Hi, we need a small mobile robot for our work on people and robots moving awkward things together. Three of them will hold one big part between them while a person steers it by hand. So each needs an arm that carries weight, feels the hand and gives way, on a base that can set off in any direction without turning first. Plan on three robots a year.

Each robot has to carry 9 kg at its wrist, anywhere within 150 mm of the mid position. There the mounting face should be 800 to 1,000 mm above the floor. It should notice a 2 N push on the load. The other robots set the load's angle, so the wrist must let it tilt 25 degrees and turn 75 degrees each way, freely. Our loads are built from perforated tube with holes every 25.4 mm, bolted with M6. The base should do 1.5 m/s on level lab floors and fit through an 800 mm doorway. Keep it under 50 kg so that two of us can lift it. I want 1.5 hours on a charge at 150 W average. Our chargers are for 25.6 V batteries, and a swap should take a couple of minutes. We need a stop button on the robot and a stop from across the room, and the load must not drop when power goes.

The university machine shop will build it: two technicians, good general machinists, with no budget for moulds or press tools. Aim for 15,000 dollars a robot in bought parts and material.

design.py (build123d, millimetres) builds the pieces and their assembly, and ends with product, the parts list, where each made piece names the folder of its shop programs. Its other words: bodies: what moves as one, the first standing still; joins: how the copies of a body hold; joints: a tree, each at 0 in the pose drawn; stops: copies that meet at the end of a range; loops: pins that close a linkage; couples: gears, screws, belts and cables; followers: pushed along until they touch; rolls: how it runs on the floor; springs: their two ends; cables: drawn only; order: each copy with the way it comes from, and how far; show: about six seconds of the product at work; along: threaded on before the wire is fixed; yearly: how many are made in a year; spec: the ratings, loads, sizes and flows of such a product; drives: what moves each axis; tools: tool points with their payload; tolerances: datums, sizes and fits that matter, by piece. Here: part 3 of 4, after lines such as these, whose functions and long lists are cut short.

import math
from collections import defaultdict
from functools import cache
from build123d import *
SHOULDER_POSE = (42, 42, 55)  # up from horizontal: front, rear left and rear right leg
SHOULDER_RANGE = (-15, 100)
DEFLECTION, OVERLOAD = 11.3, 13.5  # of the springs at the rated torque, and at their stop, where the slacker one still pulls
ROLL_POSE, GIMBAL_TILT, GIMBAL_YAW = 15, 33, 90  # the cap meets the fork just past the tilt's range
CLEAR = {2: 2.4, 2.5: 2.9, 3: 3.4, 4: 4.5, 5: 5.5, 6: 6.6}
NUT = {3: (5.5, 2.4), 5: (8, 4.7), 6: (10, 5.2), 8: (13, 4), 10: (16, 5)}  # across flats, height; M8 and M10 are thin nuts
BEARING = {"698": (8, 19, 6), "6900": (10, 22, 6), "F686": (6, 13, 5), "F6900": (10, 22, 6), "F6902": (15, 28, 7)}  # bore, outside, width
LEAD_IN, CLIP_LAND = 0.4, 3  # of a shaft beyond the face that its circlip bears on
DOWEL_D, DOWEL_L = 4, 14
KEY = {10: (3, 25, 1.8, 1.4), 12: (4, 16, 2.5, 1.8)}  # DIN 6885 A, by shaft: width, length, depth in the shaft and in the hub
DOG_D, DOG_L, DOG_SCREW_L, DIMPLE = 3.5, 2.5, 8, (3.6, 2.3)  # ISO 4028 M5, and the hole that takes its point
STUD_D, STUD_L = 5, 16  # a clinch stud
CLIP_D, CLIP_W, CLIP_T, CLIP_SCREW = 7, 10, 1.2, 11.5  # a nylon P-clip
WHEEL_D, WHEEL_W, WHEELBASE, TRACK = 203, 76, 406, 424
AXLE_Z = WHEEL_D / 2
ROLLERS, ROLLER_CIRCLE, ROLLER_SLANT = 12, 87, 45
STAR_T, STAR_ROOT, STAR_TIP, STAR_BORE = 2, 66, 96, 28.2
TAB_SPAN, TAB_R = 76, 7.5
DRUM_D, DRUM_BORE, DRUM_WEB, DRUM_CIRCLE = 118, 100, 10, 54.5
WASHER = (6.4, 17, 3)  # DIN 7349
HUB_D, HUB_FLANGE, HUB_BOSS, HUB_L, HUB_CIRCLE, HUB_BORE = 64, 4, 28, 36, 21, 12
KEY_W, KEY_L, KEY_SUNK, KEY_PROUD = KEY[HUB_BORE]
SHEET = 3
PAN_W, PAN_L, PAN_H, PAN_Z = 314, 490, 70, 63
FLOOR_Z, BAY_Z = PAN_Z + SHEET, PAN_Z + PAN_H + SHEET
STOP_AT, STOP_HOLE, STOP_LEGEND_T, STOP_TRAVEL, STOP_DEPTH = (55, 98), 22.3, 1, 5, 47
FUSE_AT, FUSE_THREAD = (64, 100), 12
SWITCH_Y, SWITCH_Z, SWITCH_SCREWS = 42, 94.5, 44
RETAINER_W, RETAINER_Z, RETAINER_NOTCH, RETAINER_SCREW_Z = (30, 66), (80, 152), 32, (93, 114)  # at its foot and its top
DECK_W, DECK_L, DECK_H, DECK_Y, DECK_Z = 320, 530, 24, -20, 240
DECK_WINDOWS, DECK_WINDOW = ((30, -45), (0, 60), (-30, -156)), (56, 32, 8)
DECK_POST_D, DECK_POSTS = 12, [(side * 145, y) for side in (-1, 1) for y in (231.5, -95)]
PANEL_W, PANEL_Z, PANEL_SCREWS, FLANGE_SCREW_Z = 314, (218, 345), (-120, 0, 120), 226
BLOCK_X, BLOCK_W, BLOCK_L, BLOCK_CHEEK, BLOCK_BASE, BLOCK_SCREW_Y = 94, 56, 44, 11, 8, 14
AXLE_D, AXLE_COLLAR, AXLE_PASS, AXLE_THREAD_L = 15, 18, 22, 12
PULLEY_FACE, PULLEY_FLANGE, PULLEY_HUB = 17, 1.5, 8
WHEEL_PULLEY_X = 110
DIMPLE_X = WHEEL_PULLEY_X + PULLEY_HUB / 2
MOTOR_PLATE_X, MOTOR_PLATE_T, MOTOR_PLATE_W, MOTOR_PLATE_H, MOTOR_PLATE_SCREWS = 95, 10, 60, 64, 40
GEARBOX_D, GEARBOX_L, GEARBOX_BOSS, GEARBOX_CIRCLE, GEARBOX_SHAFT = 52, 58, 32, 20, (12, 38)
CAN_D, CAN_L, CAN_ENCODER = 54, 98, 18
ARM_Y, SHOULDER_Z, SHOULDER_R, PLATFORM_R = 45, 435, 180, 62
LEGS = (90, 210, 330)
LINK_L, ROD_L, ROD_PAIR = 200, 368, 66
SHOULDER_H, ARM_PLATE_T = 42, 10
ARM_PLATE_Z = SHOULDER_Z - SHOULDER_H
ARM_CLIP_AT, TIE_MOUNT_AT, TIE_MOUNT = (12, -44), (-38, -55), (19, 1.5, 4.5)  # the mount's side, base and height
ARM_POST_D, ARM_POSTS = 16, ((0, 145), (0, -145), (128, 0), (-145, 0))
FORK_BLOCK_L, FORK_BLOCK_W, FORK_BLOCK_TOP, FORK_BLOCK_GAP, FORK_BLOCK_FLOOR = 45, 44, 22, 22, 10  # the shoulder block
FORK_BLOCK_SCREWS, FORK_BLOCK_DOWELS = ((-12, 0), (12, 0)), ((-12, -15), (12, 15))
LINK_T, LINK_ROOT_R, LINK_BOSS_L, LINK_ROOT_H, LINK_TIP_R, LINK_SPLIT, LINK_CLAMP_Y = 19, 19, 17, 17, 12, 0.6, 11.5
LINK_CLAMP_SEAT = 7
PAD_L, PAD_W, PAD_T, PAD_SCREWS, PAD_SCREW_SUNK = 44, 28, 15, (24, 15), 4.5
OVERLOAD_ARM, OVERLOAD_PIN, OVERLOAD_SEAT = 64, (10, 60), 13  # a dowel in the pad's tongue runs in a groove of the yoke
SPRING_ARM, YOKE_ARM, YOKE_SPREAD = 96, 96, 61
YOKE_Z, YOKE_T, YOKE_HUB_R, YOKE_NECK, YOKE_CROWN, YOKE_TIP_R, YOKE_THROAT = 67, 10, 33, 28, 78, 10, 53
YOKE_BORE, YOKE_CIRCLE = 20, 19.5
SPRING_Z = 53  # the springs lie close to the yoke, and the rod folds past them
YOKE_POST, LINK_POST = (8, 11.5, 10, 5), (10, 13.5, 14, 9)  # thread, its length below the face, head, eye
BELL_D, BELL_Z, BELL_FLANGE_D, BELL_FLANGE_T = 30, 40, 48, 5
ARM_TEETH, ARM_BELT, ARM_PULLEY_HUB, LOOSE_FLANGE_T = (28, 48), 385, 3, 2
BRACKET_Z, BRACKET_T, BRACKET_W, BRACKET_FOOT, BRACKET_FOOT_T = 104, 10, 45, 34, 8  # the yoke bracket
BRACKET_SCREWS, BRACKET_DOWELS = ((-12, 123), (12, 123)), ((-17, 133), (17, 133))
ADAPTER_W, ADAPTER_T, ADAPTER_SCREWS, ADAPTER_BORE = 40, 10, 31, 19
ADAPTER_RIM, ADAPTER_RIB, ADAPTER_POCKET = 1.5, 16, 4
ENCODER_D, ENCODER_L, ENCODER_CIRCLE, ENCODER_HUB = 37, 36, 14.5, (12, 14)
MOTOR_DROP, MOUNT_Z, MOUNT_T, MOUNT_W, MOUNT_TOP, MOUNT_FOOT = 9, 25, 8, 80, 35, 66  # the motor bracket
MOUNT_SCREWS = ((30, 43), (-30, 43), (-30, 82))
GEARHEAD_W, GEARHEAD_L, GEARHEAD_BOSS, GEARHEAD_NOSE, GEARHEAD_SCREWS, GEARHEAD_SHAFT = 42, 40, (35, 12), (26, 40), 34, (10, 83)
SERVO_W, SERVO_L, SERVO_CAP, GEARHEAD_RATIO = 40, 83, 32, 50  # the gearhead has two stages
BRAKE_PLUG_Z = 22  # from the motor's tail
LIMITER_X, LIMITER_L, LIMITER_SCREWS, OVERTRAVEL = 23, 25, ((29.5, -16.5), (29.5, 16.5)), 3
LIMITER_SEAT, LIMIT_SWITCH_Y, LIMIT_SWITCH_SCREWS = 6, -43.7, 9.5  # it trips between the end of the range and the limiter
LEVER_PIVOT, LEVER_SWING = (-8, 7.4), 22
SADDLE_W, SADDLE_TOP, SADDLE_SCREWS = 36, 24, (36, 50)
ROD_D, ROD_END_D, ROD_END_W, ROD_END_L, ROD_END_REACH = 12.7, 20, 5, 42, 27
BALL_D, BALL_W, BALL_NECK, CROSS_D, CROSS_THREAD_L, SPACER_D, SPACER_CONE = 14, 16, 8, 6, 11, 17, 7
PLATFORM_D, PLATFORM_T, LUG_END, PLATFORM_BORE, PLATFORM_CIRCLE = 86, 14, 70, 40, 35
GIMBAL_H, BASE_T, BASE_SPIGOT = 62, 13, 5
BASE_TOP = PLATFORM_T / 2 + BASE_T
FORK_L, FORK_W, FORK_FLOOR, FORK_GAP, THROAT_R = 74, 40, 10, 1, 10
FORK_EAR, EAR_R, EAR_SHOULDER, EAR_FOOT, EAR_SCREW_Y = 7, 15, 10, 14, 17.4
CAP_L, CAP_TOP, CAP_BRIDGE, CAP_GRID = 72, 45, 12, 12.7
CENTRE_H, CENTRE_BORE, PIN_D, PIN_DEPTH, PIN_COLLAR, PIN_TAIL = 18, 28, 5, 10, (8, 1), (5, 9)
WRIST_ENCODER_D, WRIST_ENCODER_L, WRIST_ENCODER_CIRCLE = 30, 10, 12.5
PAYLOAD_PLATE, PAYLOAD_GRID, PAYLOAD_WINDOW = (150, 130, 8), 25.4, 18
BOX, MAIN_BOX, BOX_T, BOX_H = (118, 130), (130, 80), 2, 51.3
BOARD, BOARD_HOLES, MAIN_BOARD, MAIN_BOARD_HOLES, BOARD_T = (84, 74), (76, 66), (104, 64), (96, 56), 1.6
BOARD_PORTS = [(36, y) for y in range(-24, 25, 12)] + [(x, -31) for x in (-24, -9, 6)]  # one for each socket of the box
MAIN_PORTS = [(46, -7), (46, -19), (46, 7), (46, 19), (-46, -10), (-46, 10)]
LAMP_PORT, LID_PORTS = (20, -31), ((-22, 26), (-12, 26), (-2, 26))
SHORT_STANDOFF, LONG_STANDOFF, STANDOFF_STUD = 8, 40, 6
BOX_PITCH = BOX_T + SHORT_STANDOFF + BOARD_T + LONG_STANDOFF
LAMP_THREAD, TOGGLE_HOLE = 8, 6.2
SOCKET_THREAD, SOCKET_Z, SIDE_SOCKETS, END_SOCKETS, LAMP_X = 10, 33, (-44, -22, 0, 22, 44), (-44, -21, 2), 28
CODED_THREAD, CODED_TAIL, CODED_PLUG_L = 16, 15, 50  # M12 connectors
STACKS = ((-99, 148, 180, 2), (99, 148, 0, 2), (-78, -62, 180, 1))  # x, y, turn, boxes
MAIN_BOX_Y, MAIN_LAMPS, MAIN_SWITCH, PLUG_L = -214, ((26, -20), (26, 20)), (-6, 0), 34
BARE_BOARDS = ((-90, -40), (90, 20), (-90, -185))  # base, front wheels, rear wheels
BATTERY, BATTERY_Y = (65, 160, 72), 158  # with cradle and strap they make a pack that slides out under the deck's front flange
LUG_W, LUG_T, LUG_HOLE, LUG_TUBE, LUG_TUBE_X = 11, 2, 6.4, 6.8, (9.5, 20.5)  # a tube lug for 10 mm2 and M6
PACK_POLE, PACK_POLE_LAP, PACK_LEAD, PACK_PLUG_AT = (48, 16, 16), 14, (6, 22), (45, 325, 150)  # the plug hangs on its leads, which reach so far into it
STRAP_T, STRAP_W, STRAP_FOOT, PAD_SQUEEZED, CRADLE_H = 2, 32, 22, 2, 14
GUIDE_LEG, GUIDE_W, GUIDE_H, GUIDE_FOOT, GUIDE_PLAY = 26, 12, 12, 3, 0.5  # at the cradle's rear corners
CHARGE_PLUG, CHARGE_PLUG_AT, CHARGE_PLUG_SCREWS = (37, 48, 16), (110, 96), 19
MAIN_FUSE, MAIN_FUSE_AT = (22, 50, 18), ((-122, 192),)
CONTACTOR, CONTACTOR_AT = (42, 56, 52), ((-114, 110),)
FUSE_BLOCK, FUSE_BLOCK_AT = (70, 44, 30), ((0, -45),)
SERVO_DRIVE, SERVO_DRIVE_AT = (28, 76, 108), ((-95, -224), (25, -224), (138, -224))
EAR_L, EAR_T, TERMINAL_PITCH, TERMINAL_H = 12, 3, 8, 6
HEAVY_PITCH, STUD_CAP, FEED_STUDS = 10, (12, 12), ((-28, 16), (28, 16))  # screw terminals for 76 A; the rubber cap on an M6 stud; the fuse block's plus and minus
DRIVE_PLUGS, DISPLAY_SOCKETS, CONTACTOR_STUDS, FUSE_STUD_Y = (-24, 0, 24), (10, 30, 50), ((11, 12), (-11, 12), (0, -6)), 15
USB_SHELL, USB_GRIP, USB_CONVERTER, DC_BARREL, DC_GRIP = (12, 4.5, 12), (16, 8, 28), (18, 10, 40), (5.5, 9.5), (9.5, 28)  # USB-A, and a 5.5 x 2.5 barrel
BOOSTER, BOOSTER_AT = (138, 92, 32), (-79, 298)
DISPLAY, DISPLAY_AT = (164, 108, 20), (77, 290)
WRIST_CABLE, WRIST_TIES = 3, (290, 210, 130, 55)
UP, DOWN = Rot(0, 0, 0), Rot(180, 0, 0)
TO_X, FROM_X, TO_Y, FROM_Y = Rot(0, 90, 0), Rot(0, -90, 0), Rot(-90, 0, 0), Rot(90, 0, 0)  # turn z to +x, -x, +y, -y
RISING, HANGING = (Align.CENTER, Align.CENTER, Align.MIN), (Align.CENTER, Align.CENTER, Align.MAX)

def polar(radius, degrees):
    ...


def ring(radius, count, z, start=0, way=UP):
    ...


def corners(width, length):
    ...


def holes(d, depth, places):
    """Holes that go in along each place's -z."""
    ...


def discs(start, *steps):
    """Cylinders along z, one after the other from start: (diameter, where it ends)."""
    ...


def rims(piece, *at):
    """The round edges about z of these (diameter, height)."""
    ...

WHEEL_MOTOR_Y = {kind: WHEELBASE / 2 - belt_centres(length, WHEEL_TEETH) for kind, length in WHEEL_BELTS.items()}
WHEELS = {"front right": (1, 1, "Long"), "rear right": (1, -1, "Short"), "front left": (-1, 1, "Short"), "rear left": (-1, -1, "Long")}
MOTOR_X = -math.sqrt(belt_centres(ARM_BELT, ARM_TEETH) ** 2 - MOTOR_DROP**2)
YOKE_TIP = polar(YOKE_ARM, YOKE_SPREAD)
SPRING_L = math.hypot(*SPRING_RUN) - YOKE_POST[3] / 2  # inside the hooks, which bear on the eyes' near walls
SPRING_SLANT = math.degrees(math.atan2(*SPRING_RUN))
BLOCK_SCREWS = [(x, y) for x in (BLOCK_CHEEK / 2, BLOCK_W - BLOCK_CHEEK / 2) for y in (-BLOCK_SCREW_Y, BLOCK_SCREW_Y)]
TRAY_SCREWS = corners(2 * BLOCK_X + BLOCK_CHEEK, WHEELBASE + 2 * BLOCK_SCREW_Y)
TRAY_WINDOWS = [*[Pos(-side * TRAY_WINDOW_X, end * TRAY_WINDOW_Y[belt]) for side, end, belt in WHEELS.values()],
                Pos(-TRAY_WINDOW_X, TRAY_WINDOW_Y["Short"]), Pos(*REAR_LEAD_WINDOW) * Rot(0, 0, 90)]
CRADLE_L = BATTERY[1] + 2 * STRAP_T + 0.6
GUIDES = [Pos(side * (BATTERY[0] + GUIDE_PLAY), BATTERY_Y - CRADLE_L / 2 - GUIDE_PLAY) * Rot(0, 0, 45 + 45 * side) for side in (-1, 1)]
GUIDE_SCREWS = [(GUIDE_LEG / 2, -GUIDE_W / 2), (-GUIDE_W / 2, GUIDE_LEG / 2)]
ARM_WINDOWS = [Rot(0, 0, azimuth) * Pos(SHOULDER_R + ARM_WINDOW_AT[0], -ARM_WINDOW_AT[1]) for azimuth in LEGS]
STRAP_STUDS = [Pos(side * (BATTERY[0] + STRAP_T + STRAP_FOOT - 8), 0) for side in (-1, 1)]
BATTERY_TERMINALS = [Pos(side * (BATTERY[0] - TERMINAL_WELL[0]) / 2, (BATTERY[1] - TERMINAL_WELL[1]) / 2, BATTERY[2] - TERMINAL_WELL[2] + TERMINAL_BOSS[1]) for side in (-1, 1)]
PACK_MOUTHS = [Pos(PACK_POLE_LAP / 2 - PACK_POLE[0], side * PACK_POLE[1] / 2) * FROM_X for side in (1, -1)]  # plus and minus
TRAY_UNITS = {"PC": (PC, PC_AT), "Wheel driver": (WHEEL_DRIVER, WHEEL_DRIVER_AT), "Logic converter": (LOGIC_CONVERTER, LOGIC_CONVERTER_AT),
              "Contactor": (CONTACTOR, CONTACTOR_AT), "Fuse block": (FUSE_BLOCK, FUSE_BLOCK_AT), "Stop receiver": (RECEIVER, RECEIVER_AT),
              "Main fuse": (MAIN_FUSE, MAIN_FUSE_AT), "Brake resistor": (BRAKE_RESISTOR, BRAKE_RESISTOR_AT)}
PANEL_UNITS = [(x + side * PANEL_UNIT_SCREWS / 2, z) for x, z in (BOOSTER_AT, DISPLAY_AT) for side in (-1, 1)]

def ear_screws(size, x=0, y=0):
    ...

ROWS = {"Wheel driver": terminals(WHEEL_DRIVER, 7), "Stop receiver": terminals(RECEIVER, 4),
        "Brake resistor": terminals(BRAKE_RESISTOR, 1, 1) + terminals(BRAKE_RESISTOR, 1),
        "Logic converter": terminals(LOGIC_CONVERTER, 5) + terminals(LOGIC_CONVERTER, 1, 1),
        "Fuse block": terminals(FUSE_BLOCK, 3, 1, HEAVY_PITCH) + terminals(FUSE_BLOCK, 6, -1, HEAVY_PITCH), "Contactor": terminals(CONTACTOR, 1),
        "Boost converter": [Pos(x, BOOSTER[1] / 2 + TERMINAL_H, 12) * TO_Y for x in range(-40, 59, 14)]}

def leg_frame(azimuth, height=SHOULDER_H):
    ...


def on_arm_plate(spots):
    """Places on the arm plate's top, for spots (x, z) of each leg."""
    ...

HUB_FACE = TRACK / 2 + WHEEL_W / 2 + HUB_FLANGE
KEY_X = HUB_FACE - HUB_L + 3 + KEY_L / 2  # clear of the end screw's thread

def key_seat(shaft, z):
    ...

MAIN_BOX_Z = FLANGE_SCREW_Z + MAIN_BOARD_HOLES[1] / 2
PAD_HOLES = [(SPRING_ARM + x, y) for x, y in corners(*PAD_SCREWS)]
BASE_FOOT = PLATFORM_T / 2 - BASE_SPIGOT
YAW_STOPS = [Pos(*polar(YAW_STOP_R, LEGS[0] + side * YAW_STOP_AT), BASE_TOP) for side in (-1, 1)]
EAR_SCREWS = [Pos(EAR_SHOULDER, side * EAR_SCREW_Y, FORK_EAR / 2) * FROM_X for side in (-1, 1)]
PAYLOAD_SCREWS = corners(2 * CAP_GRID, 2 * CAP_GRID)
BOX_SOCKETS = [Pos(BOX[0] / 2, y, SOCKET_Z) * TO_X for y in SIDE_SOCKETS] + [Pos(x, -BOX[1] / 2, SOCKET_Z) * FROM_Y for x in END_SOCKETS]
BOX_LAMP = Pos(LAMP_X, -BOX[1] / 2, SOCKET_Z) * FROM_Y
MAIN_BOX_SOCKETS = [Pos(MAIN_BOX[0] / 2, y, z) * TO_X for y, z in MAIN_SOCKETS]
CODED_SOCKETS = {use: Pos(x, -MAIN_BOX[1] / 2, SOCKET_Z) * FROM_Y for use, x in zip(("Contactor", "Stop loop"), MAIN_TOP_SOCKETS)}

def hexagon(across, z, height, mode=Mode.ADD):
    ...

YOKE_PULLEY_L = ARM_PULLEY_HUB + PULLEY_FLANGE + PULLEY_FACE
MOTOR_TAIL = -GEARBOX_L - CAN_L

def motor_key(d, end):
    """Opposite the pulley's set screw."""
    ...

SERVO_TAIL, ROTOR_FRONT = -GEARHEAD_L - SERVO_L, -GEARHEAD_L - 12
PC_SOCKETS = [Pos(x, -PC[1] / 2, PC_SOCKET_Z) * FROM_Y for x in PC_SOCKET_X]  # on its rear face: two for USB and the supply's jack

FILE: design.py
@cache
def make_socket():
    with BuildPart() as socket:
        discs(-10, (SOCKET_THREAD, 0))
        hexagon(12, 0, 4)
        holes(8, 7, [Pos(0, 0, 4)])
    return socket.part


@cache
def make_plug():
    with BuildPart() as plug:
        discs(-2, (8, 4), (11, 12), (9.5, PLUG_L - 8), (7, PLUG_L))
    return plug.part


@cache
def make_coded_socket():
    with BuildPart() as socket:
        discs(-CODED_TAIL, (CODED_THREAD, 0), (20, 4))
        chamfer(rims(socket, (20, 4)), LEAD_IN)
        holes(12, 9, [Pos(0, 0, 4)])
    return socket.part


@cache
def make_coded_plug():
    with BuildPart() as plug:
        discs(-4.5, (12, 4), (20, 9.5), (19, CODED_PLUG_L - 10), (17.5, CODED_PLUG_L))
    return plug.part


@cache
def make_cable_clip():
    """It lies on z = 0 with the cables along y, and is screwed down at +x."""
    with BuildPart() as clip:
        with BuildSketch(Plane.XZ):
            Rectangle(CLIP_SCREW + CLIP_W / 2, 2 * CLIP_T, align=Align.MIN)
            with Locations((0, CLIP_D / 2 + CLIP_T)):
                Circle(CLIP_D / 2 + CLIP_T)
                Circle(CLIP_D / 2, mode=Mode.SUBTRACT)
        extrude(amount=CLIP_W / 2, both=True)
        fillet(clip.edges().filter_by(Axis.Z).group_by(Axis.X)[-1], 4)
        holes(CLEAR[5], 2 * CLIP_T, [Pos(CLIP_SCREW, 0, 2 * CLIP_T)])
    return clip.part


@cache
def make_cable_tie():
    """Round a rod and the three wrist cables, which lie along its x side."""
    with BuildPart() as tie:
        with BuildSketch():
            for grow, mode in ((1, Mode.ADD), (0, Mode.SUBTRACT)):
                Circle(ROD_D / 2 + grow, mode=mode)
                Rectangle(ROD_D / 2 + WRIST_CABLE + 0.6 + grow, 3 * WRIST_CABLE + 0.6 + 2 * grow, align=(Align.MIN, Align.CENTER), mode=mode)
            with Locations((-ROD_D / 2 - 2.5, 0)):
                Rectangle(4, 5)
        extrude(amount=3.6)
    return tie.part


@cache
def make_tie_mount():
    side, base, height = TIE_MOUNT
    with BuildPart() as mount:
        Box(side, side, base, align=RISING)
        Box(side / 2, side / 2, height, align=RISING)
        with Locations((0, 0, base)):
            Box(side, 4, base, align=RISING, mode=Mode.SUBTRACT)
    return mount.part


@cache
def make_lamp():
    with BuildPart() as lamp:
        discs(-10, (LAMP_THREAD, 0), (10, 3))
        fillet(rims(lamp, (10, 3)), 2)
    return lamp.part


@cache
def make_toggle_switch():
    with BuildPart() as switch:
        with Locations((0, 0, -BOX_T)):
            Box(13, 8, 12, align=HANGING)
        discs(-BOX_T, (6, 6), (3, 17))
    return switch.part


# Where each copy lies, what it moves with, and how it goes in

places, bodies = defaultdict(list), defaultdict(list, chassis=[])
joins, joints, stops, loops, couples, drives, springs, followers = [], [], [], [], [], [], [], []


def point(frame, x=0, y=0, z=0):
    return [round(v, 3) for v in (frame * Pos(x, y, z)).position]


def way(frame, x=0, y=0, z=1):
    return [round(v, 6) for v in (frame * Pos(x, y, z)).position - frame.position]


def copy(piece, place, body="chassis"):
    places[piece].append(place)
    bodies[body].append(name := f"{piece}-{len(places[piece])}")
    return name


def put(copies, frame=UP, travel=30):
    """A step of the order: the copies come in along the frame's -z."""
    return {"put": [copies] if isinstance(copies, str) else list(copies), "from": way(frame), "travel": travel}


def fit(piece, place, body="chassis", travel=30, frame=None):
    return put(copy(piece, place, body), frame or place, travel)


def screws(piece, spots, body="chassis", travel=30):
    return put([copy(piece, spot, body) for spot in spots], spots[0], travel)


def group(name, steps, frame=UP, travel=100):
    return [{"group": name, "steps": steps}, put("@" + name, frame, travel)]


def last(piece):
    return f"{piece}-{len(places[piece])}"


def hinge(name, on, moves, frame, **more):
    joints.append({"name": name, "type": "hinge", "on": on, "moves": moves, "at": point(frame), "axis": way(frame), **more})


def bearing(size, face, housing, fixed, turning):
    """A bearing pressed in flush with a face; returns its step and its inner ring."""
    place = face * Pos(0, 0, -BEARING[size][2])
    outer, inner = copy(f"Bearing {size} outer ring", place, fixed), copy(f"Bearing {size} inner ring", place, turning)
    joins.append([outer, housing, "press"])
    return put([outer, inner], face, 12), inner


def belt_drive(belt, motor, driven, between):
    couples.append({"follows": motor, "drive": driven, "between": between, "belt": belt})
    return {"put": [belt], "in_place": "wound"}  # an endless belt, looped on while the motor is slid in

def keyed_pulley(piece, place, shaft, size, body):
    d, end = size
    return [fit(f"Key {KEY[d][0]}x{KEY[d][1]}", shaft * motor_key(d, end), body, 10), fit(piece, place, body, 35, shaft),
            fit("Set screw M5x5", place * Pos(d / 2 + 5, 0, PULLEY_HUB / 2) * TO_X, body, 12)]


def panel_fitting(piece, place, wall, travel=15):
    return [fit(piece, place, travel=travel), fit(f"{piece} nut", place * Pos(0, 0, -wall) * DOWN, travel=travel - 5)]


def fitted(piece, spots, plate, how):
    """Pieces that are fixed in a plate before it goes in."""
    step = screws(piece, spots, travel=15)
    joins.extend([name, plate, how] for name in step["put"])
    return step


def clinch_studs(spots, sheet):
    return fitted("Clinch stud", spots, sheet, "press") | {"from": way(spots[0], z=-1), "travel": STUD_L + 4}


def wheel_drive(name, side, end, belt):
    half = Rot(0, 0, 90 - 90 * side)
    axle_y, motor_y, wheel, motor = side * end * WHEELBASE / 2, side * end * WHEEL_MOTOR_Y[belt], f"{name} wheel", f"{name} motor"
    seat, axis = half * Pos(BLOCK_X, axle_y, FLOOR_Z), half * Pos(0, axle_y, AXLE_Z) * TO_X * Rot(0, 0, 180)
    block = copy("Axle block", seat)
    inboard, outboard = [bearing("F6902", face, block, "chassis", wheel) for face in (axis * Pos(0, 0, BLOCK_X) * DOWN, axis * Pos(0, 0, BLOCK_X + BLOCK_W))]
    steps = [*group(f"{name} bearings", [put(block), inboard[0], outboard[0]], UP, 80),
             screws("Button screw M5x12", [seat * Pos(x, y, -SHEET) * DOWN for x, y in BLOCK_SCREWS])]
    face = half * Pos(MOTOR_PLATE_X, motor_y, AXLE_Z) * TO_X * Rot(0, 0, 90)
    output = face * Rot(0, 0, 90)
    unit = [copy("Wheel gearbox", face), copy("Wheel motor", face), copy("Wheel motor shaft", output, motor)]
    steps += group(motor, [fit("Motor plate", face), put(unit, face * DOWN, 45), screws("Cap screw M5x16", [face * s for s in ring(GEARBOX_CIRCLE, 4, MOTOR_PLATE_T, 45)]),
                           *keyed_pulley("Wheel motor pulley", output * Pos(0, 0, WHEEL_PULLEY_X - MOTOR_PLATE_X), output, GEARBOX_SHAFT, motor)], UP, 80)
    steps.append(screws("Button screw M5x12", [half * Pos(MOTOR_PLATE_X + MOTOR_PLATE_T / 2, motor_y + k * MOTOR_PLATE_SCREWS / 2, PAN_Z) * DOWN for k in (-1, 1)]))
    band = copy(f"{belt} wheel belt", axis * Pos(0, 0, WHEEL_PULLEY_X + PULLEY_HUB + PULLEY_FLANGE + PULLEY_FACE / 2) * Rot(0, 0, 90 * side * end))
    steps += [fit("Axle pulley", axis * Pos(0, 0, WHEEL_PULLEY_X), wheel, 70, UP), belt_drive(band, motor, wheel, [last("Wheel motor pulley"), last("Axle pulley")]),
              fit("Axle", axis, wheel, 80), fit("Dog screw", axis * Pos(AXLE_D / 2 - DIMPLE[1] + DOG_SCREW_L, 0, DIMPLE_X) * TO_X, wheel, 12),
              fit("Circlip 15", axis * Pos(0, 0, BLOCK_X) * DOWN, wheel, 8)]
    joins.extend([[inboard[1], last("Axle"), "press"], [outboard[1], last("Axle"), "press"], [last("Circlip 15"), last("Axle"), "snap"]])
    hinge(wheel, "chassis", wheel, Pos(side * TRACK / 2, end * WHEELBASE / 2, AXLE_Z) * FROM_X)
    hinge(motor, "chassis", motor, Pos(face.position) * FROM_X)
    drives.append({"joint": wheel, "by": unit[1:], "rated": 2.7, "peak": 8.2, "speed": 1210})
    return steps, axis


def mecanum_wheel(name, axis, hand):
    wheel, middle, plate = f"{name} wheel", axis * Pos(0, 0, TRACK / 2), "Right wheel plate" if hand > 0 else "Left wheel plate"
    steps, tyres = [fit("Wheel drum", middle, wheel)], []
    for face in (middle, middle * DOWN):
        steps += [fit(plate, face * Pos(0, 0, WHEEL_W / 2) * DOWN, wheel, 30, face), screws("Button screw M4x10", [face * s for s in ring(DRUM_CIRCLE, 6, WHEEL_W / 2)], wheel)]
    steps += [fit("Wheel hub", middle * Pos(0, 0, WHEEL_W / 2), wheel, 40), screws("Button screw M4x16", [middle * s for s in ring(HUB_CIRCLE, 6, WHEEL_W / 2 + HUB_FLANGE)], wheel)]
    for k in range(ROLLERS):
        roller, frame = f"{name} roller {k + 1}", middle * Rot(0, 0, 360 / ROLLERS * k) * Pos(ROLLER_CIRCLE, 0, 0) * Rot(-ROLLER_SLANT * hand, 0, 0)
        tyre, core, tab = copy("Roller", frame, roller), copy("Roller core", frame, roller), frame * Pos(0, 0, -TAB_SPAN / 2 - STAR_T)
        steps += [put([tyre, core], frame * TO_X), fit("Roller bolt", tab, wheel, 95), fit("Lock nut M5", tab * DOWN, wheel, 12)]
        hinge(roller, wheel, roller, frame)
        tyres.append(tyre)
    return [fit(f"Key {KEY_W}x{KEY_L}", axis * key_seat(HUB_BORE, KEY_X), wheel, 10), *group(wheel, steps, axis, 90), fit("Washer M6", axis * Pos(0, 0, HUB_FACE), wheel),
            fit("Button screw M6x12", axis * Pos(0, 0, HUB_FACE + WASHER[2]), wheel)], [wheel, *tyres]


RETAINER_STUDS = [Pos(0, PAN_L / 2 - SHEET, z) * TO_Y for z in RETAINER_SCREW_Z]


def controls():
    steps = [clinch_studs(RETAINER_STUDS, "Chassis pan-1")]
    for end in (-1, 1):
        wall = Pos(-PAN_W / 2, end * SWITCH_Y, SWITCH_Z) * FROM_X
        steps += [put([copy("Battery switch", wall), copy("Battery switch knob", wall)], wall),
                  screws("Button screw M4x10", [wall * s for s in ring(SWITCH_SCREWS / 2, 2, -SHEET, 90, DOWN)]),
                  *panel_fitting("Fuse holder", Pos(-end * FUSE_AT[0], end * PAN_L / 2, FUSE_AT[1]) * Rot(-90 * end, 0, 0), SHEET, 40)]
    charger = Pos(CHARGE_PLUG_AT[0], PAN_L / 2, CHARGE_PLUG_AT[1]) * TO_Y
    steps += [fit("Charge plug", charger), screws("Cap screw M3x20", [charger * s for s in ring(CHARGE_PLUG_SCREWS / 2, 2, CHARGE_PLUG[2])])]
    stop = Pos(STOP_AT[0], PAN_L / 2 + STOP_LEGEND_T, STOP_AT[1]) * TO_Y
    joints.append({"name": "stop button", "type": "slide", "on": "chassis", "moves": "stop head", "at": point(stop), "axis": way(stop, z=-1), "range": [0, STOP_TRAVEL]})
    return steps + [fit("Stop legend", stop), put([copy("Stop button body", stop), copy("Stop button head", stop, "stop head")], stop),
                    fit("Stop button contacts", stop, frame=stop * DOWN)]


def eared(piece, size, spot, z):
    return [fit(piece, Pos(*spot, z), travel=size[2]), screws("Button screw M3x6", [Pos(x, y, z + EAR_T) for x, y in ear_screws(size, *spot)])]


def mounted_board(piece, floor, spacing):
    return [screws("Standoff M3x8", [floor * Pos(x, y) for x, y in corners(*spacing)]), fit(piece, floor * Pos(0, 0, SHORT_STANDOFF), travel=60)]


def equipment():
    steps = [*group("equipment plate", [fit("Equipment plate", Pos(0, 0, BAY_Z - SHEET)),
                                        fitted("Motor window strip", [Pos(0, 0, BAY_Z) * window for window in TRAY_WINDOWS], "Equipment plate-1", "snap")], travel=120),
             screws("Button screw M5x12", [Pos(x, y, BAY_Z) for x, y in TRAY_SCREWS])]
    for piece, (size, spots) in TRAY_UNITS.items():
        for spot in spots:
            steps += eared(piece, size, spot, BAY_Z)
    for spot in BARE_BOARDS:
        steps += [*mounted_board("Controller board", Pos(*spot, BAY_Z), BOARD_HOLES),
                  screws("Button screw M3x6", [Pos(*spot) * Pos(x, y, BAY_Z + SHORT_STANDOFF + BOARD_T) for x, y in corners(*BOARD_HOLES)])]
    for guide in GUIDES:
        steps += [fit("Cradle guide", Pos(0, 0, BAY_Z) * guide), screws("Button screw M3x6", [guide * Pos(x, y, BAY_Z + GUIDE_FOOT) for x, y in GUIDE_SCREWS])]
    return steps


def battery_pack():
    """Built on the bench and slid in from the front. To change it, pull its plug apart and take off the retainer's two nuts."""
    cradle, floor = Pos(0, BATTERY_Y, BAY_Z), Pos(0, BATTERY_Y, BAY_Z + STRAP_T)
    steps = [fit("Battery cradle", cradle), clinch_studs([cradle * stud for stud in STRAP_STUDS], "Battery cradle-1"),
             *[fit("Battery", floor * Pos(side * (BATTERY[0] / 2 + 0.1), 0), travel=100) for side in (-1, 1)],
             *group("strap", [fit("Battery strap", floor), fit("Battery pad", floor * Pos(0, 0, BATTERY[2] - 1), frame=DOWN, travel=100)]),
             screws("Lock nut M5", [floor * stud * Pos(0, 0, STRAP_T) for stud in STRAP_STUDS], travel=15)]
    joins.append([last("Battery pad"), last("Battery strap"), "glue"])
    for lug in [battery * terminal * Rot(0, 0, 90) for battery in places["Battery"] for terminal in BATTERY_TERMINALS]:
        steps += [fit("Battery lug", lug), fit("Terminal screw", lug * Pos(0, 0, LUG_T)), fit("Terminal boot", lug)]
        joins.append([last("Terminal boot"), last("Terminal screw"), "press"])
    halves = [copy("Pack plug", Pos(*PACK_PLUG_AT) * Rot(0, 180, 0), "pack plug"), copy("Pack socket", Pos(*PACK_PLUG_AT), "pack plug")]
    hinge("pack plug", "chassis", "pack plug", Pos(*PACK_PLUG_AT) * TO_X, slack=True)  # it hangs free on its four leads
    return [*group("battery pack", steps, TO_Y, CRADLE_L + 15), fit("Battery retainer", Pos(0, PAN_L / 2 + STRAP_T + SHEET, 0) * FROM_Y, frame=TO_Y),
            screws("Lock nut M5", [stud * Pos(0, 0, 2 * SHEET + STRAP_T) for stud in RETAINER_STUDS], travel=12), put(halves, TO_Y)]


def box_with_board(box, board, frame, spacing, sockets):
    return [fit(box, frame, travel=60), *mounted_board(board, frame * Pos(0, 0, BOX_T), spacing),
            screws("Standoff M3x40", [frame * Pos(x, y, BOX_PITCH - LONG_STANDOFF) for x, y in corners(*spacing)], travel=50),
            *[step for socket in sockets for step in panel_fitting("Panel socket", frame * socket, BOX_T)]]


BOX_FRAMES = [Pos(x, y, DECK_Z + level * BOX_PITCH) * Rot(0, 0, turn) for x, y, turn, count in STACKS for level in range(count)]
MAIN_FRAME = Pos(-DECK_W / 2, MAIN_BOX_Y, MAIN_BOX_Z) * FROM_X * Rot(0, 0, 90)
PANEL_FRAME = Pos(0, DECK_Y - DECK_L / 2, 0) * FROM_Y


def deck():
    steps = [screws("Deck post", [Pos(x, y, FLOOR_Z) for x, y in DECK_POSTS], travel=180), screws("Button screw M5x12", [Pos(x, y, PAN_Z) * DOWN for x, y in DECK_POSTS]),
             *group("deck", [fit("Deck", Pos(0, DECK_Y, DECK_Z)),
                             fitted("Clinch nut", [PANEL_FRAME * Pos(x, FLANGE_SCREW_Z, -SHEET) * DOWN for x in PANEL_SCREWS], "Deck-1", "press"),
                             fitted("Deck window strip", [Pos(x, y, DECK_Z) for x, y in DECK_WINDOWS], "Deck-1", "snap"),
                             screws("Arm post", [Pos(x, y + ARM_Y, DECK_Z) for x, y in ARM_POSTS]),
                             screws("Button screw M6x16", [Pos(x, y + ARM_Y, DECK_Z - SHEET) * DOWN for x, y in ARM_POSTS])]),
             screws("Cap screw M5x16", [Pos(x, y, DECK_Z) for x, y in DECK_POSTS])]
    frames = iter(BOX_FRAMES)
    for *_, count in STACKS:
        for _ in range(count):
            frame = next(frames)
            steps += [*box_with_board("Board box", "Controller board", frame, BOARD_HOLES, BOX_SOCKETS), *panel_fitting("Lamp", frame * BOX_LAMP, BOX_T)]
        steps += [fit("Box lid", frame * Pos(0, 0, BOX_PITCH)), screws("Button screw M3x6", [frame * Pos(x, y, BOX_PITCH + BOX_T) for x, y in corners(*BOARD_HOLES)])]
    lid, top = MAIN_FRAME * Pos(0, 0, BOX_PITCH), MAIN_FRAME * Pos(0, 0, BOX_PITCH + BOX_T)
    steps += [*box_with_board("Main box", "Main board", MAIN_FRAME, MAIN_BOARD_HOLES, MAIN_BOX_SOCKETS),
              *[step for use, socket in CODED_SOCKETS.items() for step in panel_fitting(f"{use} socket", MAIN_FRAME * socket, BOX_T, 22)],
              screws("Nut M3", [MAIN_FRAME * Pos(x, y) * DOWN for x, y in corners(*MAIN_BOARD_HOLES) if y < 0], travel=10),
              *group("main lid", [fit("Main lid", lid), *[step for spot in MAIN_LAMPS for step in panel_fitting("Lamp", top * Pos(*spot), BOX_T)],
                                  fit("Toggle switch", top * Pos(*MAIN_SWITCH), frame=top * DOWN), fit("Toggle switch nut", top * Pos(*MAIN_SWITCH))], lid, 30),
              screws("Button screw M3x6", [top * Pos(x, y) for x, y in corners(*MAIN_BOARD_HOLES)])]
    for spot in SERVO_DRIVE_AT:
        steps += eared("Servo drive", SERVO_DRIVE, spot, DECK_Z)
    display = PANEL_FRAME * Pos(*DISPLAY_AT, SHEET)
    return steps + [*group("rear panel", [fit("Rear panel", PANEL_FRAME), fit("Boost converter", PANEL_FRAME * Pos(*BOOSTER_AT, SHEET)),
                                          put([copy("Display", display), copy("Display glass", display)], display),
                                          screws("Button screw M4x10", [PANEL_FRAME * Pos(x, z) * DOWN for x, z in PANEL_UNITS])], PANEL_FRAME, 40),
                    screws("Button screw M4x8", [PANEL_FRAME * Pos(x, FLANGE_SCREW_Z, SHEET) for x in PANEL_SCREWS])]


ARM_FRAME = Pos(0, ARM_Y, ARM_PLATE_Z)
SHOULDERS = [ARM_FRAME * leg_frame(azimuth) for azimuth in LEGS]
LINKS = [frame * Rot(0, 0, angle) for frame, angle in zip(SHOULDERS, SHOULDER_POSE)]


def platform_centre():
    """The upper of the two points that lie a rod's length from all three elbows, each moved in by the platform's radius."""
    a, b, c = [Vector(point(link, LINK_L)) - Vector(*polar(PLATFORM_R, azimuth)) for link, azimuth in zip(LINKS, LEGS)]
    normal = (b - a).cross(c - a)
    centre = a + (normal.cross(b - a) * (c - a).length ** 2 + (c - a).cross(normal) * (b - a).length ** 2) / (2 * normal.length**2)
    return centre + normal.normalized() * math.sqrt(ROD_L**2 - (centre - a).length ** 2)


PLATFORM = Pos(platform_centre())
FORK = PLATFORM * Pos(0, 0, GIMBAL_H) * Rot(0, 0, 90)
CENTRE_BLOCK = FORK * Rot(ROLL_POSE, 0, 0)
CAP = CENTRE_BLOCK * Rot(0, 0, -90)


def shoulder_encoder(face, shaft, body):
    encoder = face * Pos(0, 0, ADAPTER_T)
    unit = [copy("Shoulder encoder", encoder), copy("Shoulder encoder hub", encoder, body)]
    joins.append([unit[1], shaft, "clamp"])
    return [*group(f"{body} encoder", [put(unit), fit("Encoder adapter", face, frame=face * DOWN),
                                       screws("Cap screw M3x10", [face * s for s in ring(ENCODER_CIRCLE, 2, 4, way=DOWN)])], face, 30),
            screws("Cap screw M3x12", [encoder * Pos(x, y, -ADAPTER_POCKET) for x, y in corners(ADAPTER_SCREWS, ADAPTER_SCREWS)], travel=45)]


def locked_post(piece, size, place, body):
    """A spring post goes in with its jam nut run on."""
    return group(f"{piece} {len(places[piece]) + 1}", [fit(piece, place, body), fit(f"Jam nut M{size}", place, body, 20, place * DOWN)], place, 20)


def leg(n, frame, arm, angle):
    link, yoke, motor, rotor = f"link {n}", f"yoke {n}", f"gearhead {n}", f"rotor {n}"
    down = lambda spots, height, x0=0: [frame * Pos(x0 + x, height - SHOULDER_H, z) * TO_Y for x, z in spots]
    near, far = frame * Pos(0, 0, -FORK_BLOCK_W / 2) * Rot(0, 180, 0), frame * Pos(0, 0, BRACKET_Z + BRACKET_T)
    block = copy("Shoulder block", frame)
    pair = [bearing("F6900", face, block, "chassis", link) for face in (near, frame * Pos(0, 0, FORK_BLOCK_W / 2))]
    spacers = [fit("Link spacer", arm * turn, link, 20) for turn in (UP, DOWN)]
    steps = [screws("Dowel", down(FORK_BLOCK_DOWELS, -DOWEL_L / 2)), *group(f"shoulder block {n}", [put(block), *spacers, pair[0][0], pair[1][0]]),
             screws("Cap screw M5x20", down(FORK_BLOCK_SCREWS, FORK_BLOCK_FLOOR), travel=70),
             fit("Lower limiter", frame, frame=UP), screws("Cap screw M3x16", down(LIMITER_SCREWS, LIMITER_SEAT))]
    switch = frame * Pos(LIMITER_X + LIMITER_L, LIMIT_SWITCH_Y, 0) * TO_X
    lever = copy("Limit switch lever", switch, f"switch lever {n}")
    hinge(f"limit switch {n}", "chassis", f"switch lever {n}", switch * Pos(*LEVER_PIVOT, 3.2), range=[-LEVER_SWING, 0])
    followers.append({"joint": f"limit switch {n}", "between": [lever, f"Lower link-{n}"], "toward": 1})
    steps += [put([copy("Limit switch", switch), lever], switch), screws("Tapping screw", [switch * s for s in ring(LIMIT_SWITCH_SCREWS / 2, 2, 6.4)])]

    pad = arm * Pos(SPRING_ARM, 0, LINK_T / 2)
    lower_screw, upper_screw = [fit("Cap screw M4x16", arm * Pos(-LINK_CLAMP_SEAT, side * LINK_CLAMP_Y, 0) * FROM_X, link, 35) for side in (-1, 1)]
    steps += group(link, [fit("Lower link", arm, link), fit("Link cap", arm, link, frame=arm * FROM_X), lower_screw,
                          *group(f"pad {n}", [fit("Spring pad", pad, link), fit("Overload pin", arm * Pos(OVERLOAD_ARM, 0, LINK_T / 2 + PAD_T - OVERLOAD_SEAT), link)], pad, 30),
                          screws("Cap screw M4x25", [arm * Pos(x, y, PAD_SCREW_SUNK - LINK_T / 2) * DOWN for x, y in PAD_HOLES], link),
                          *locked_post("Long spring post", LINK_POST[0], pad * Pos(0, 0, PAD_T), link), fit("Upper limiter", arm, link, frame=arm * TO_Y),
                          screws("Cap screw M3x12", [arm * Pos(x, SADDLE_TOP, 0) * TO_Y for x in SADDLE_SCREWS], link)])
    steps += [fit("Link shaft", arm, link, 100), fit("Circlip 10", near, link, 25), upper_screw]
    shaft = last("Link shaft")
    joins.extend([[pair[0][1], shaft, "press"], [pair[1][1], shaft, "press"], [last("Link cap"), shaft, "clamp"], [last("Circlip 10"), shaft, "snap"],
                  [last("Overload pin"), last("Spring pad"), "press"]])
    link_encoder = shoulder_encoder(near, shaft, link)  # it goes on last: the shaft's end rests on an anvil while the yoke's bearing is pressed on

    hub = copy("Yoke hub", arm, yoke)
    pilot, pilot_ring = bearing("6900", arm * Pos(0, 0, BELL_Z) * DOWN, hub, yoke, link)
    tips = [arm * Pos(YOKE_TIP[0], side * YOKE_TIP[1], YOKE_Z) * Rot(0, 0, side * SPRING_SLANT) * DOWN for side in (-1, 1)]
    steps += group(yoke, [put(hub), pilot, fit("Yoke", arm * Pos(0, 0, YOKE_Z), yoke, 80), fit("Yoke pulley", arm * Pos(0, 0, YOKE_Z + YOKE_T), yoke, 70),
                          screws("Cap screw M4x25", [arm * s for s in ring(YOKE_CIRCLE, 4, YOKE_Z - BELL_FLANGE_T, 45, DOWN)], yoke),
                          *[step for tip in tips for step in locked_post("Spring post", YOKE_POST[0], tip, yoke)]], frame, 60)

    face = frame * Pos(MOTOR_X, -MOTOR_DROP, MOUNT_Z)
    output = face * Rot(0, 0, 90)
    unit = [copy("Gearhead", face), copy("Servo encoder", face), copy("Gearhead shaft", output, motor), copy("Servo motor", face), copy("Servo rotor", face, rotor)]
    steps += group(motor, [fit("Motor bracket", frame * Pos(MOTOR_X, 0, 0)), put(unit, face * DOWN, 90),
                           screws("Cap screw M4x16", [face * Pos(x, y, MOUNT_T) for x, y in corners(GEARHEAD_SCREWS, GEARHEAD_SCREWS)], travel=80),
                           *keyed_pulley("Shoulder motor pulley", output * Pos(0, 0, GEARHEAD_SHAFT[1]) * DOWN, output, GEARHEAD_SHAFT, motor)])
    steps.append(screws("Cap screw M5x16", down(MOUNT_SCREWS, MOUNT_T, MOTOR_X), travel=70))
    band = copy("Shoulder belt", frame * Pos(0, 0, YOKE_Z + YOKE_T + ARM_PULLEY_HUB + PULLEY_FLANGE + PULLEY_FACE / 2) * Rot(0, 0, math.degrees(math.atan2(-MOTOR_DROP, MOTOR_X))))
    flange = arm * Pos(0, 0, YOKE_Z + YOKE_T + YOKE_PULLEY_L)
    steps += [belt_drive(band, motor, f"shoulder {n}", [last("Shoulder motor pulley"), last("Yoke pulley")]), fit("Pulley flange", flange, yoke, 45),
              screws("Button screw M4x8", [flange * s for s in ring(YOKE_CIRCLE, 4, LOOSE_FLANGE_T, 45)], yoke)]

    bracket = copy("Yoke bracket", frame)
    outer, outer_ring = bearing("6900", far, bracket, "chassis", yoke)
    steps += [*group(f"yoke bracket {n}", [put(bracket), outer], frame, 45), screws("Dowel", down(BRACKET_DOWELS, -DOWEL_L / 2), travel=70),
              screws("Cap screw M5x16", down(BRACKET_SCREWS, BRACKET_FOOT_T), travel=70), fit("Circlip 10", far, yoke, 25), *shoulder_encoder(far, hub, yoke), *link_encoder]
    joins.extend([[pilot_ring, shaft, "press"], [outer_ring, hub, "press"], [last("Circlip 10"), hub, "snap"]])
    joins.extend([f"Dowel-{4 * n - k}", "Arm plate-1", "press"] for k in range(4))

    for side in (-1, 1):
        place = arm * Pos(SPRING_ARM, side * LINK_POST[3] / 2, SPRING_Z) * Rot(0, 0, side * SPRING_SLANT) * Rot(90 * side, 0, 0) * Pos(0, 0, -SPRING_L)
        steps.append(fit("Spring", place, yoke, 60, frame * DOWN))
        springs.append({"copy": last("Spring"), "from": [yoke, point(place)], "to": [link, point(place, z=SPRING_L)]})
    # The belt turns the yoke, and the springs turn the link. The yoke is free from -28 to 112 degrees, 9 or more beyond the link's limiters
    hinge(f"shoulder {n}", "chassis", link, frame, range=[limit - angle for limit in SHOULDER_RANGE])
    hinge(f"spring {n}", link, yoke, frame, range=[-OVERLOAD, OVERLOAD])
    stops.extend({"joint": f"spring {n}", "at": side * OVERLOAD, "between": [last("Overload pin"), last("Yoke")]} for side in (-1, 1))
    hinge(motor, "chassis", motor, face)
    hinge(rotor, "chassis", rotor, face)
    couples.append({"follows": rotor, "drive": motor, "ratio": GEARHEAD_RATIO, "between": [last("Servo rotor"), last("Gearhead shaft")], "unit": True})
    # The servo drive's current limit sets the peak, which the springs pass before the overload pin meets the end of its groove
    drives.append({"joint": f"shoulder {n}", "by": unit[3:], "rated": 23, "peak": 27, "speed": 210, "brake": True})
    return steps


def cross_shaft(frame, body):
    return [fit("Cross shaft", frame, body, 70), *[fit("Ball spacer", frame * turn * Pos(0, 0, LINK_T / 2), body, 40) for turn in (UP, DOWN)]]


def wrist_encoder(face, shaft, fixed, turning):
    unit = [copy("Wrist encoder", face, fixed), copy("Wrist encoder hub", face, turning)]
    joins.append([unit[1], shaft, "clamp"])
    return [put(unit, face), screws("Cap screw M2.5x16", [face * s for s in ring(WRIST_ENCODER_CIRCLE, 2, WRIST_ENCODER_L)], fixed)]


def trunnions(frame, length, body, foot):
    """Two pins in the centre block, and the ears that slide onto them with their bearings; returns these steps, and the places of the ears' screws."""
    steps, spots = [], []
    for turn in (180, 0):
        ear = frame * Rot(0, 0, turn) * Pos(length / 2 - FORK_EAR, 0, 0) * TO_X * Rot(0, 0, foot)
        pin, housing = fit("Gimbal pin", ear * Pos(0, 0, -PIN_COLLAR[1]), "gimbal centre"), copy("Gimbal ear", ear, body)
        step, inner = bearing("F686", ear * DOWN, housing, body, "gimbal centre")
        steps += [pin, *group(housing, [put(housing), step], ear, 20)]
        joins.extend([[inner, last("Gimbal pin"), "press"], [last("Gimbal pin"), "Gimbal centre-1", "press"]])
        spots += [ear * screw for screw in EAR_SCREWS]
    return steps, spots


LUGS = [PLATFORM * Rot(0, 0, azimuth) * Pos(PLATFORM_R, 0, 0) * FROM_Y for azimuth in LEGS]
YAW_FACE = PLATFORM * Pos(0, 0, BASE_FOOT) * DOWN


def wrist():
    base = copy("Gimbal base", PLATFORM, "platform")
    pair = [bearing("698", face, base, "platform", "gimbal fork") for face in (YAW_FACE, PLATFORM * Pos(0, 0, BASE_TOP))]
    (roll, fork_screws), (pitch, cap_screws) = trunnions(FORK, FORK_L, "gimbal fork", 0), trunnions(CAP, CAP_L, "gimbal cap", 180)
    steps = [fit("Platform", PLATFORM, "platform"), *group("gimbal base", [put(base), pair[1][0]]),
             screws("Cap screw M4x20", [PLATFORM * s for s in ring(PLATFORM_CIRCLE, 3, BASE_TOP - 5, LEGS[0] + 60)], "platform"),
             screws("Cap screw M4x6", [PLATFORM * spot for spot in YAW_STOPS], "platform"),
             *group("fork", [fit("Gimbal fork", FORK, "gimbal fork"), fit("Yaw shaft", PLATFORM, "gimbal fork", 60)]),
             pair[0][0],  # the lower bearing follows the shaft, pressed on both rings: until then a sleeve through its seat backs the upper one
             fit("Circlip 8", YAW_FACE, "gimbal fork", 15), *wrist_encoder(YAW_FACE, "Yaw shaft-1", "platform", "gimbal fork"),
             *group("cross", [fit("Gimbal centre", CENTRE_BLOCK, "gimbal centre"), *roll, *pitch, fit("Gimbal cap", CAP, "gimbal cap", 60),
                              screws("Cap screw M2.5x12", cap_screws, "gimbal cap")], travel=60),
             screws("Cap screw M2.5x12", fork_screws, "gimbal fork"),
             *wrist_encoder(FORK * Pos(FORK_L / 2, 0, 0) * TO_X * Rot(0, 0, -90), "Gimbal pin-2", "gimbal fork", "gimbal centre"),
             *wrist_encoder(CAP * Pos(CAP_L / 2, 0, 0) * TO_X * Rot(0, 0, 90), "Gimbal pin-4", "gimbal cap", "gimbal centre"),
             fit("Payload plate", CAP * Pos(0, 0, CAP_TOP), "gimbal cap"),
             screws("Cap screw M4x12", [CAP * Pos(x, y, CAP_TOP + PAYLOAD_PLATE[2] - 4.5) for x, y in PAYLOAD_SCREWS], "gimbal cap")]
    joins.extend([*[[inner, "Yaw shaft-1", "press"] for _, inner in pair], ["Yaw shaft-1", "Gimbal fork-1", "press"], ["Circlip 8-1", "Yaw shaft-1", "snap"]])
    return steps + [step for lug in LUGS for step in cross_shaft(lug, "platform")]


RODS = {}


def parallelograms():
    """The rod ends tilt 34 degrees. The work space, 150 about home, asks 24, and the controller keeps the wrist inside it.
    Below it the arm is parked straight down, where the rods pass the springs."""
    steps = [step for n, arm in enumerate(LINKS, 1) for step in cross_shaft(arm * Pos(LINK_L, 0, 0), f"link {n}")]
    for n, (arm, lug) in enumerate(zip(LINKS, LUGS), 1):
        for letter, turn in (("a", UP), ("b", DOWN)):
            rod, link = f"rod {n}{letter}", f"link {n}"
            low, high = [frame * turn * Pos(0, 0, ROD_PAIR / 2) for frame in (arm * Pos(LINK_L, 0, 0), lug)]
            along = high.position - low.position
            RODS[rod] = frame = Plane(low.position, x_dir=along.cross(Vector(way(low))), z_dir=along).location
            parts = [fit("Rod", frame * Pos(0, 0, ROD_END_REACH), rod)]
            for k, (eye, ball, body) in enumerate(((frame, low, link), (frame * Pos(0, 0, ROD_L) * DOWN, high, "platform"))):
                parts += group(f"{rod} end {k + 1}", [put([copy("Rod end", eye, rod), copy("Rod end ball", ball, body)]),
                                                      fit("Nut M6", eye * Pos(0, 0, ROD_END_REACH - NUT[6][1]), rod)], eye * DOWN, 25)
            steps += group(rod, parts, low, 25)
            joints.append({"name": f"elbow {n}{letter}", "type": "ball", "on": link, "moves": rod, "at": point(low), "axis": way(frame)})
            if rod == "rod 1a":
                steps += group("wrist", wrist(), high * DOWN, 25)
                joints.append({"name": "platform", "type": "ball", "on": rod, "moves": "platform", "at": point(high), "axis": way(frame)})
            else:
                loops.append({"type": "ball", "between": [rod, "platform"], "at": point(high), "axis": way(high)})
            steps += [fit("Button screw M4x10", ball * Pos(0, 0, BALL_W / 2), body, 15) for ball, body in ((low, link), (high, "platform"))]
    # The payload holds the gimbal; without one the cap leans on the fork
    hinge("gimbal yaw", "platform", "gimbal fork", FORK, range=[-GIMBAL_YAW, GIMBAL_YAW], holds_by="load")
    stops.extend({"joint": "gimbal yaw", "at": side * GIMBAL_YAW, "between": ["Gimbal fork-1", f"Cap screw M4x6-{n}"]} for n, side in enumerate((-1, 1), 1))
    hinge("gimbal roll", "gimbal fork", "gimbal centre", FORK * TO_X, range=[-GIMBAL_TILT - ROLL_POSE, GIMBAL_TILT - ROLL_POSE], holds_by="load")
    hinge("gimbal pitch", "gimbal centre", "gimbal cap", CAP * TO_X, range=[-GIMBAL_TILT, GIMBAL_TILT], holds_by="load")
    return steps


order, wheel_steps, tyres = [fit("Chassis pan", Pos(0, 0, PAN_Z)), *controls()], [], []

for name, (side, end, belt) in WHEELS.items():
    drive_steps, axis = wheel_drive(name, side, end, belt)
    steps, rollers = mecanum_wheel(name, axis, -side * end)
    order += drive_steps
    wheel_steps += steps
    tyres.append(rollers)
order += [*wheel_steps, *equipment(), *deck(), *battery_pack(), fit("Arm plate", ARM_FRAME),
          fitted("Tie mount", [ARM_FRAME * spot for spot in on_arm_plate([TIE_MOUNT_AT])], "Arm plate-1", "glue"),
          fitted("Arm window strip", [ARM_FRAME * window for window in ARM_WINDOWS], "Arm plate-1", "snap"), screws("Cap screw M6x20", [ARM_FRAME * Pos(x, y) for x, y in ARM_POSTS])]
for n, (frame, arm, angle) in enumerate(zip(SHOULDERS, LINKS, SHOULDER_POSE), 1):
    order += leg(n, frame, arm, angle)
order += parallelograms()


# Cables


def capped_stud(x, y, z, turn):
    """Where a lead leaves the cap over a stud."""
    return Pos(x, y, z + STUD_CAP[1] / 2) * turn * Pos(0, 0, STUD_CAP[0] / 2)


TERMINALS = ROWS | {
    "Battery lug": [Pos(LUG_TUBE_X[1], 0, LUG_TUBE / 2) * TO_X],
    **{half: [mouth * Pos(0, 0, -PACK_LEAD[1]) for mouth in PACK_MOUTHS] for half in ("Pack plug", "Pack socket")},
    "Fuse block": ROWS["Fuse block"] + [capped_stud(*FEED_STUDS[k], FUSE_BLOCK[2], turn) for k, turn in ((0, UP), (1, UP), (1, TO_X))],
    "Battery switch": [Pos(32, side * 11, 18) * TO_X for side in (-1, 1)],
    "Fuse holder": [Pos(0, 0, -30) * DOWN, Pos(5.2, 0, -22) * TO_X],
    "Stop button contacts": [Pos(0, side * 12, -STOP_DEPTH) * DOWN for side in (-1, 1)],
    "Charge plug": [Pos(side * 8.5, -CHARGE_PLUG[1] / 2, CHARGE_PLUG[2] / 2) * FROM_Y for side in (-1, 1)],
    "Contactor": ROWS["Contactor"] + [Pos(x, y, CONTACTOR[2] + TERMINAL_H) for x, y in CONTACTOR_STUDS],
    "Main fuse": [capped_stud(0, y, MAIN_FUSE[2], turn) for y, turn in ((FUSE_STUD_Y, UP), (-FUSE_STUD_Y, UP), (-FUSE_STUD_Y, FROM_X), (-FUSE_STUD_Y, TO_X))],
    "Display": [Pos(x, 5 - DISPLAY[1] / 2, DISPLAY[2] / 2) * FROM_Y for x in DISPLAY_SOCKETS],
    "Servo drive": [Pos(x, DRIVE_PLUGS[k], SERVO_DRIVE[2] + TERMINAL_H) for x, k in ((-4, 0), (4, 0), (0, 1), (-4, 2), (4, 2), (6, 1))],
    "Wheel motor": [Pos(x, 21, MOTOR_TAIL - CAN_ENCODER + 4) * TO_Y for x in (-7, 7, 0)],
    "Servo motor": [Pos(0, SERVO_W / 2 + 6, SERVO_TAIL + 49), Pos(0, SERVO_W / 2 + 10, SERVO_TAIL + BRAKE_PLUG_Z) * TO_Y],
    "Servo encoder": [Pos(0, SERVO_W / 2 + 8, SERVO_TAIL - SERVO_CAP / 2) * TO_Y],
    "Shoulder encoder": [Pos(0, -ENCODER_D / 2 - 4, ENCODER_L - 10) * FROM_Y],
    "Limit switch": [Pos(0, -2.9, 3.2) * FROM_Y],
    "Wrist encoder": [Pos(0, WRIST_ENCODER_D / 2 + 1, WRIST_ENCODER_L - 1)],
    "Controller board": [Pos(x, y, BOARD_T) for x, y in (*BOARD_PORTS, LAMP_PORT)],
    "Main board": [Pos(x, y, BOARD_T) for x, y in (*MAIN_PORTS, *LID_PORTS)],
}
RED, BLACK, BLUE, YELLOW, GREY = "#b3141c rubber", "black rubber", "#3b3fa0 rubber", "#e0b020 rubber", "#4a4d50 rubber"
ARM, JOINT_1, JOINT_2, JOINT_3, GIMBAL, MAIN = range(6)  # the boxes
BASE, FRONT_WHEELS, REAR_WHEELS = range(1, 4)  # the boards under the deck
cables = []


def end(piece, terminal=0, n=1):
    """Where a cable leaves the nth copy of a piece, along z."""
    return places[piece][n - 1] * TERMINALS[piece][terminal]


def plug(box, socket):
    place = MAIN_FRAME * MAIN_BOX_SOCKETS[socket] if box == MAIN else BOX_FRAMES[box] * BOX_SOCKETS[socket]
    step = fit("Cable plug", place, travel=10)
    from_the_side = box != MAIN and socket >= len(SIDE_SOCKETS)
    order.append({"put": step["put"], "path": [way(place, z=100), way(BOX_FRAMES[box], 200, 0, 0)]} if from_the_side else step)
    return place * Pos(0, 0, PLUG_L)


def coded_plug(use):
    place = MAIN_FRAME * CODED_SOCKETS[use]
    order.append(fit(f"{use} plug", place, travel=12))
    return place * Pos(0, 0, CODED_PLUG_L)


def pc_plug(piece, socket, length):
    place = places["PC"][0] * PC_SOCKETS[socket]
    order.append(fit(piece, place, travel=15))
    joins.append([last(piece), "PC-1", "press"])
    return place * Pos(0, 0, length)


def cable(d, finish, start, stop, *spots, body="chassis"):
    """A cable between two terminals; a spot is a point of the chassis, or a body and its point."""
    spots = [spot if isinstance(spot[0], str) else ("chassis", spot) for spot in spots]
    path = [start.position, *[Vector(spot) for _, spot in spots], stop.position]
    headings = [((b - a).normalized() + (c - b).normalized()).normalized() for a, b, c in zip(path, path[1:], path[2:])]
    between = [[on, list(spot), [round(v, 3) for v in heading]] for (on, spot), heading in zip(spots, headings)]
    cables.append({"d": d, "finish": finish, "through": [[body, point(start), way(start)], *between, ["chassis", point(stop), way(stop, z=-1)]]})


def pack_lead(finish, half, pole, stop, *spots):
    """It runs straight out of the pack's plug from its contact."""
    contact = end(half, pole)
    cable(PACK_LEAD[0], finish, contact * Pos(0, 0, PACK_LEAD[1]), stop, *spots, body="pack plug")
    cables[-1]["through"].insert(0, ["pack plug", point(contact), way(contact)])


# Rails
# 25.6 V, 9 Ah, 50 A, 100 A for 10 s: two batteries in series, through the pack's plug (75 A) and the main fuse (50 A) to the front switch, the front fuse and
#   the charge plug (50 A). The robot takes 32 A with all seven drives at their rating, and 66 A with all at their peak, which the fuse passes for some seconds.
#   These leads are 10 mm2. Each ends in the plugs' crimped contacts or in an M6 lug, one to each battery terminal; the other lugs lie under caps
#   The leads to the front fuse and the boost converter are 6 mm2. None crosses the way of the pack's ears.
# Drives, 25.6 V: the front switch, the contactor and the fuse block feed both wheel drivers (25 A fuses; a motor takes 3.8 A, 11.5 A at peak)
#   and the boost converter (40 A fuse; 15 A, 18 A at peak).
# 48 V, 25 A: the boost converter feeds three servo drives (2.5 A each, limited to 2.9 A at peak). Each works one motor, reads its encoder and lifts its spring brake.
# Logic, 2 A: the front fuse (5 A), the rear switch and the logic converter give 19 V, 1.5 A to the PC, and 5 V, 3 A to the display and the main board;
#   the RS-485 cables carry the 5 V on to every controller and encoder. This rail is trimmed to 5.25 V, for the drop along boards and cables.
#   All M8 sockets carry this rail at most, on the same pins; the two M12 sockets with 25.6 V are coded apart.
#   A cable that ends on a plug, a board or a single terminal has as many cores as it needs
# Inputs: each joint box reads two shoulder encoders and a limit switch, the gimbal box three wrist encoders, each wheel board two wheel encoders.
# Stop, 25.6 V from the converter's inlet through the rear fuse (1 A): button and wireless receiver each break both leads of the contactor's coil.
#   The contactor holds itself in by its auxiliary contact, so after a stop only the start switch brings the drives back; the main board enables them
#   only if it has seen the contactor drop. The logic stays on, the shoulders' brakes fall in, and the contactor's break contact lays the brake resistor
#   across the drive rail: the wheel motors feed it through their drivers' diodes, and slow the loaded base at 2.7 m/s2 from full speed. The floor must be level.

# Batteries, switches and the drive rail
cable(6, RED, end("Battery lug", n=2), end("Battery lug", n=3), (-27, 301, 181), (0, 319, 171), (27, 301, 181))
pack_lead(RED, "Pack plug", 0, end("Battery lug"), (115, 333, 173), (99, 329, 207), (20, 318, 209), (-38, 294, 210))
pack_lead(BLACK, "Pack plug", 1, end("Battery lug", n=4), (114, 310, 171), (94, 293, 211))
pack_lead(RED, "Pack socket", 0, end("Main fuse"), (-69, 324, 159), (-117, 274, 188), (-122, 231, 196))
cable(6, RED, end("Main fuse", 2), end("Battery switch", 1, 2), (-162, 141, 158), (-165, 84, 164))
cable(6, RED, end("Battery switch", 0, 2), end("Contactor", 2), (-166, 55, 190), (-140, 100, 222))
cable(6, RED, end("Contactor", 1), end("Fuse block", 9), (-87, 92, 227), (-28, 14, 216))
pack_lead(BLACK, "Pack socket", 1, end("Fuse block", 10), (-59, 307, 159), (-100, 254, 191), (-86, 150, 212), (-62, 63, 211), (14, -10, 212))
cable(6, RED, end("Charge plug"), end("Main fuse", 1), (104, 262, 180), (90, 215, 222), (0, 195, 225), (-95, 182, 218))
cable(6, BLACK, end("Charge plug", 1), end("Fuse block", 11), (119, 253, 184), (108, 200, 217), (80, 71, 209), (68, -7, 188))
cable(4, RED, end("Contactor", 3), end("Brake resistor"), (-111, 74, 217))
cable(4, BLACK, end("Brake resistor", 1), end("Fuse block", 3), (-75, -20, 198))
cable(3, RED, end("Fuse block"), end("Wheel driver", 3), (2, -4, 194))
cable(3, BLACK, end("Fuse block", 4), end("Wheel driver", 4), (-8, -19, 188))
cable(3, RED, end("Fuse block", 1), end("Wheel driver", 3, 2), (-7, -159, 191))
cable(3, BLACK, end("Fuse block", 5), end("Wheel driver", 4, 2), (4, -182, 185))
cable(5, RED, end("Fuse block", 2), end("Boost converter", 7), (70, -55, 207), (138, -156, 200), (135, -220, 197), (120, -256, 180), (26, -270, 137), (-9, -311, 180),
      (-16, -326, 270), (18, -329, 359), (-4, -311, 375))
cable(7, BLACK, end("Fuse block", 6), end("Boost converter", 6), (8, -78, 201), (0, -188, 197), (-25, -250, 156), (-14, -289, 163), (-11, -331, 272), (3, -351, 363),
      (-20, -321, 382))

# Logic supply and stop loop
cable(4.5, RED, end("Main fuse", 3), end("Fuse holder", 0, 2), (-87, 159, 175), (-85, 120, 169), (-82, 114, 148), (-78, 135, 130), (-72, 178, 114))
cable(3, RED, end("Fuse holder", 1, 2), end("Battery switch", 1), (-41, 205, 108), (-62, 165, 117), (-72, 134, 130), (-74, 110, 146), (-82, 74, 174), (-101, 21, 181), (-154, -21, 163))
cable(3, RED, end("Battery switch"), end("Logic converter", 4), (-145, -50, 178), (-40, 10, 190), (60, 55, 215), (110, 70, 222))
cable(2.5, BLACK, end("Fuse block", 8), end("Logic converter", 3), (52, -19, 211))
cable(4, BLACK, end("Logic converter", 2), pc_plug("DC plug", 2, DC_GRIP[1]), (110, 29, 224), (132, -99, 205), (144, -230, 205), (143, -279, 195))
cable(3, RED, end("Logic converter", 5), end("Display", 2), (81, 122, 212), (74, -42, 180), (118, -165, 203), (122, -266, 192))
cable(5, BLACK, end("Logic converter", 1), plug(MAIN, 3), (93, 82, 223), (22, 58, 216), (-148, -64, 204))
cable(2.5, RED, end("Logic converter"), end("Fuse holder"), (80, 30, 208), (34, -110, 186), (32, -200, 172), (27, -220, 134), (38, -202, 108))
cable(2.5, RED, end("Fuse holder", 1), end("Stop receiver", 3), (84, -213, 120), (48, -214, 127), (15, -224, 136), (24, -196, 180))
cable(2.5, BLACK, end("Fuse block", 7), end("Stop receiver", 2), (13, -100, 187))
cable(4.5, YELLOW, coded_plug("Stop loop"), end("Stop receiver"), (-174, -182, 371), (-99, -163, 307))
cable(5, YELLOW, end("Stop receiver", 1), end("Stop button contacts", 1), (25, -61, 209), (69, 57, 191), (83, 105, 165), (83, 130, 131), (75, 163, 108))
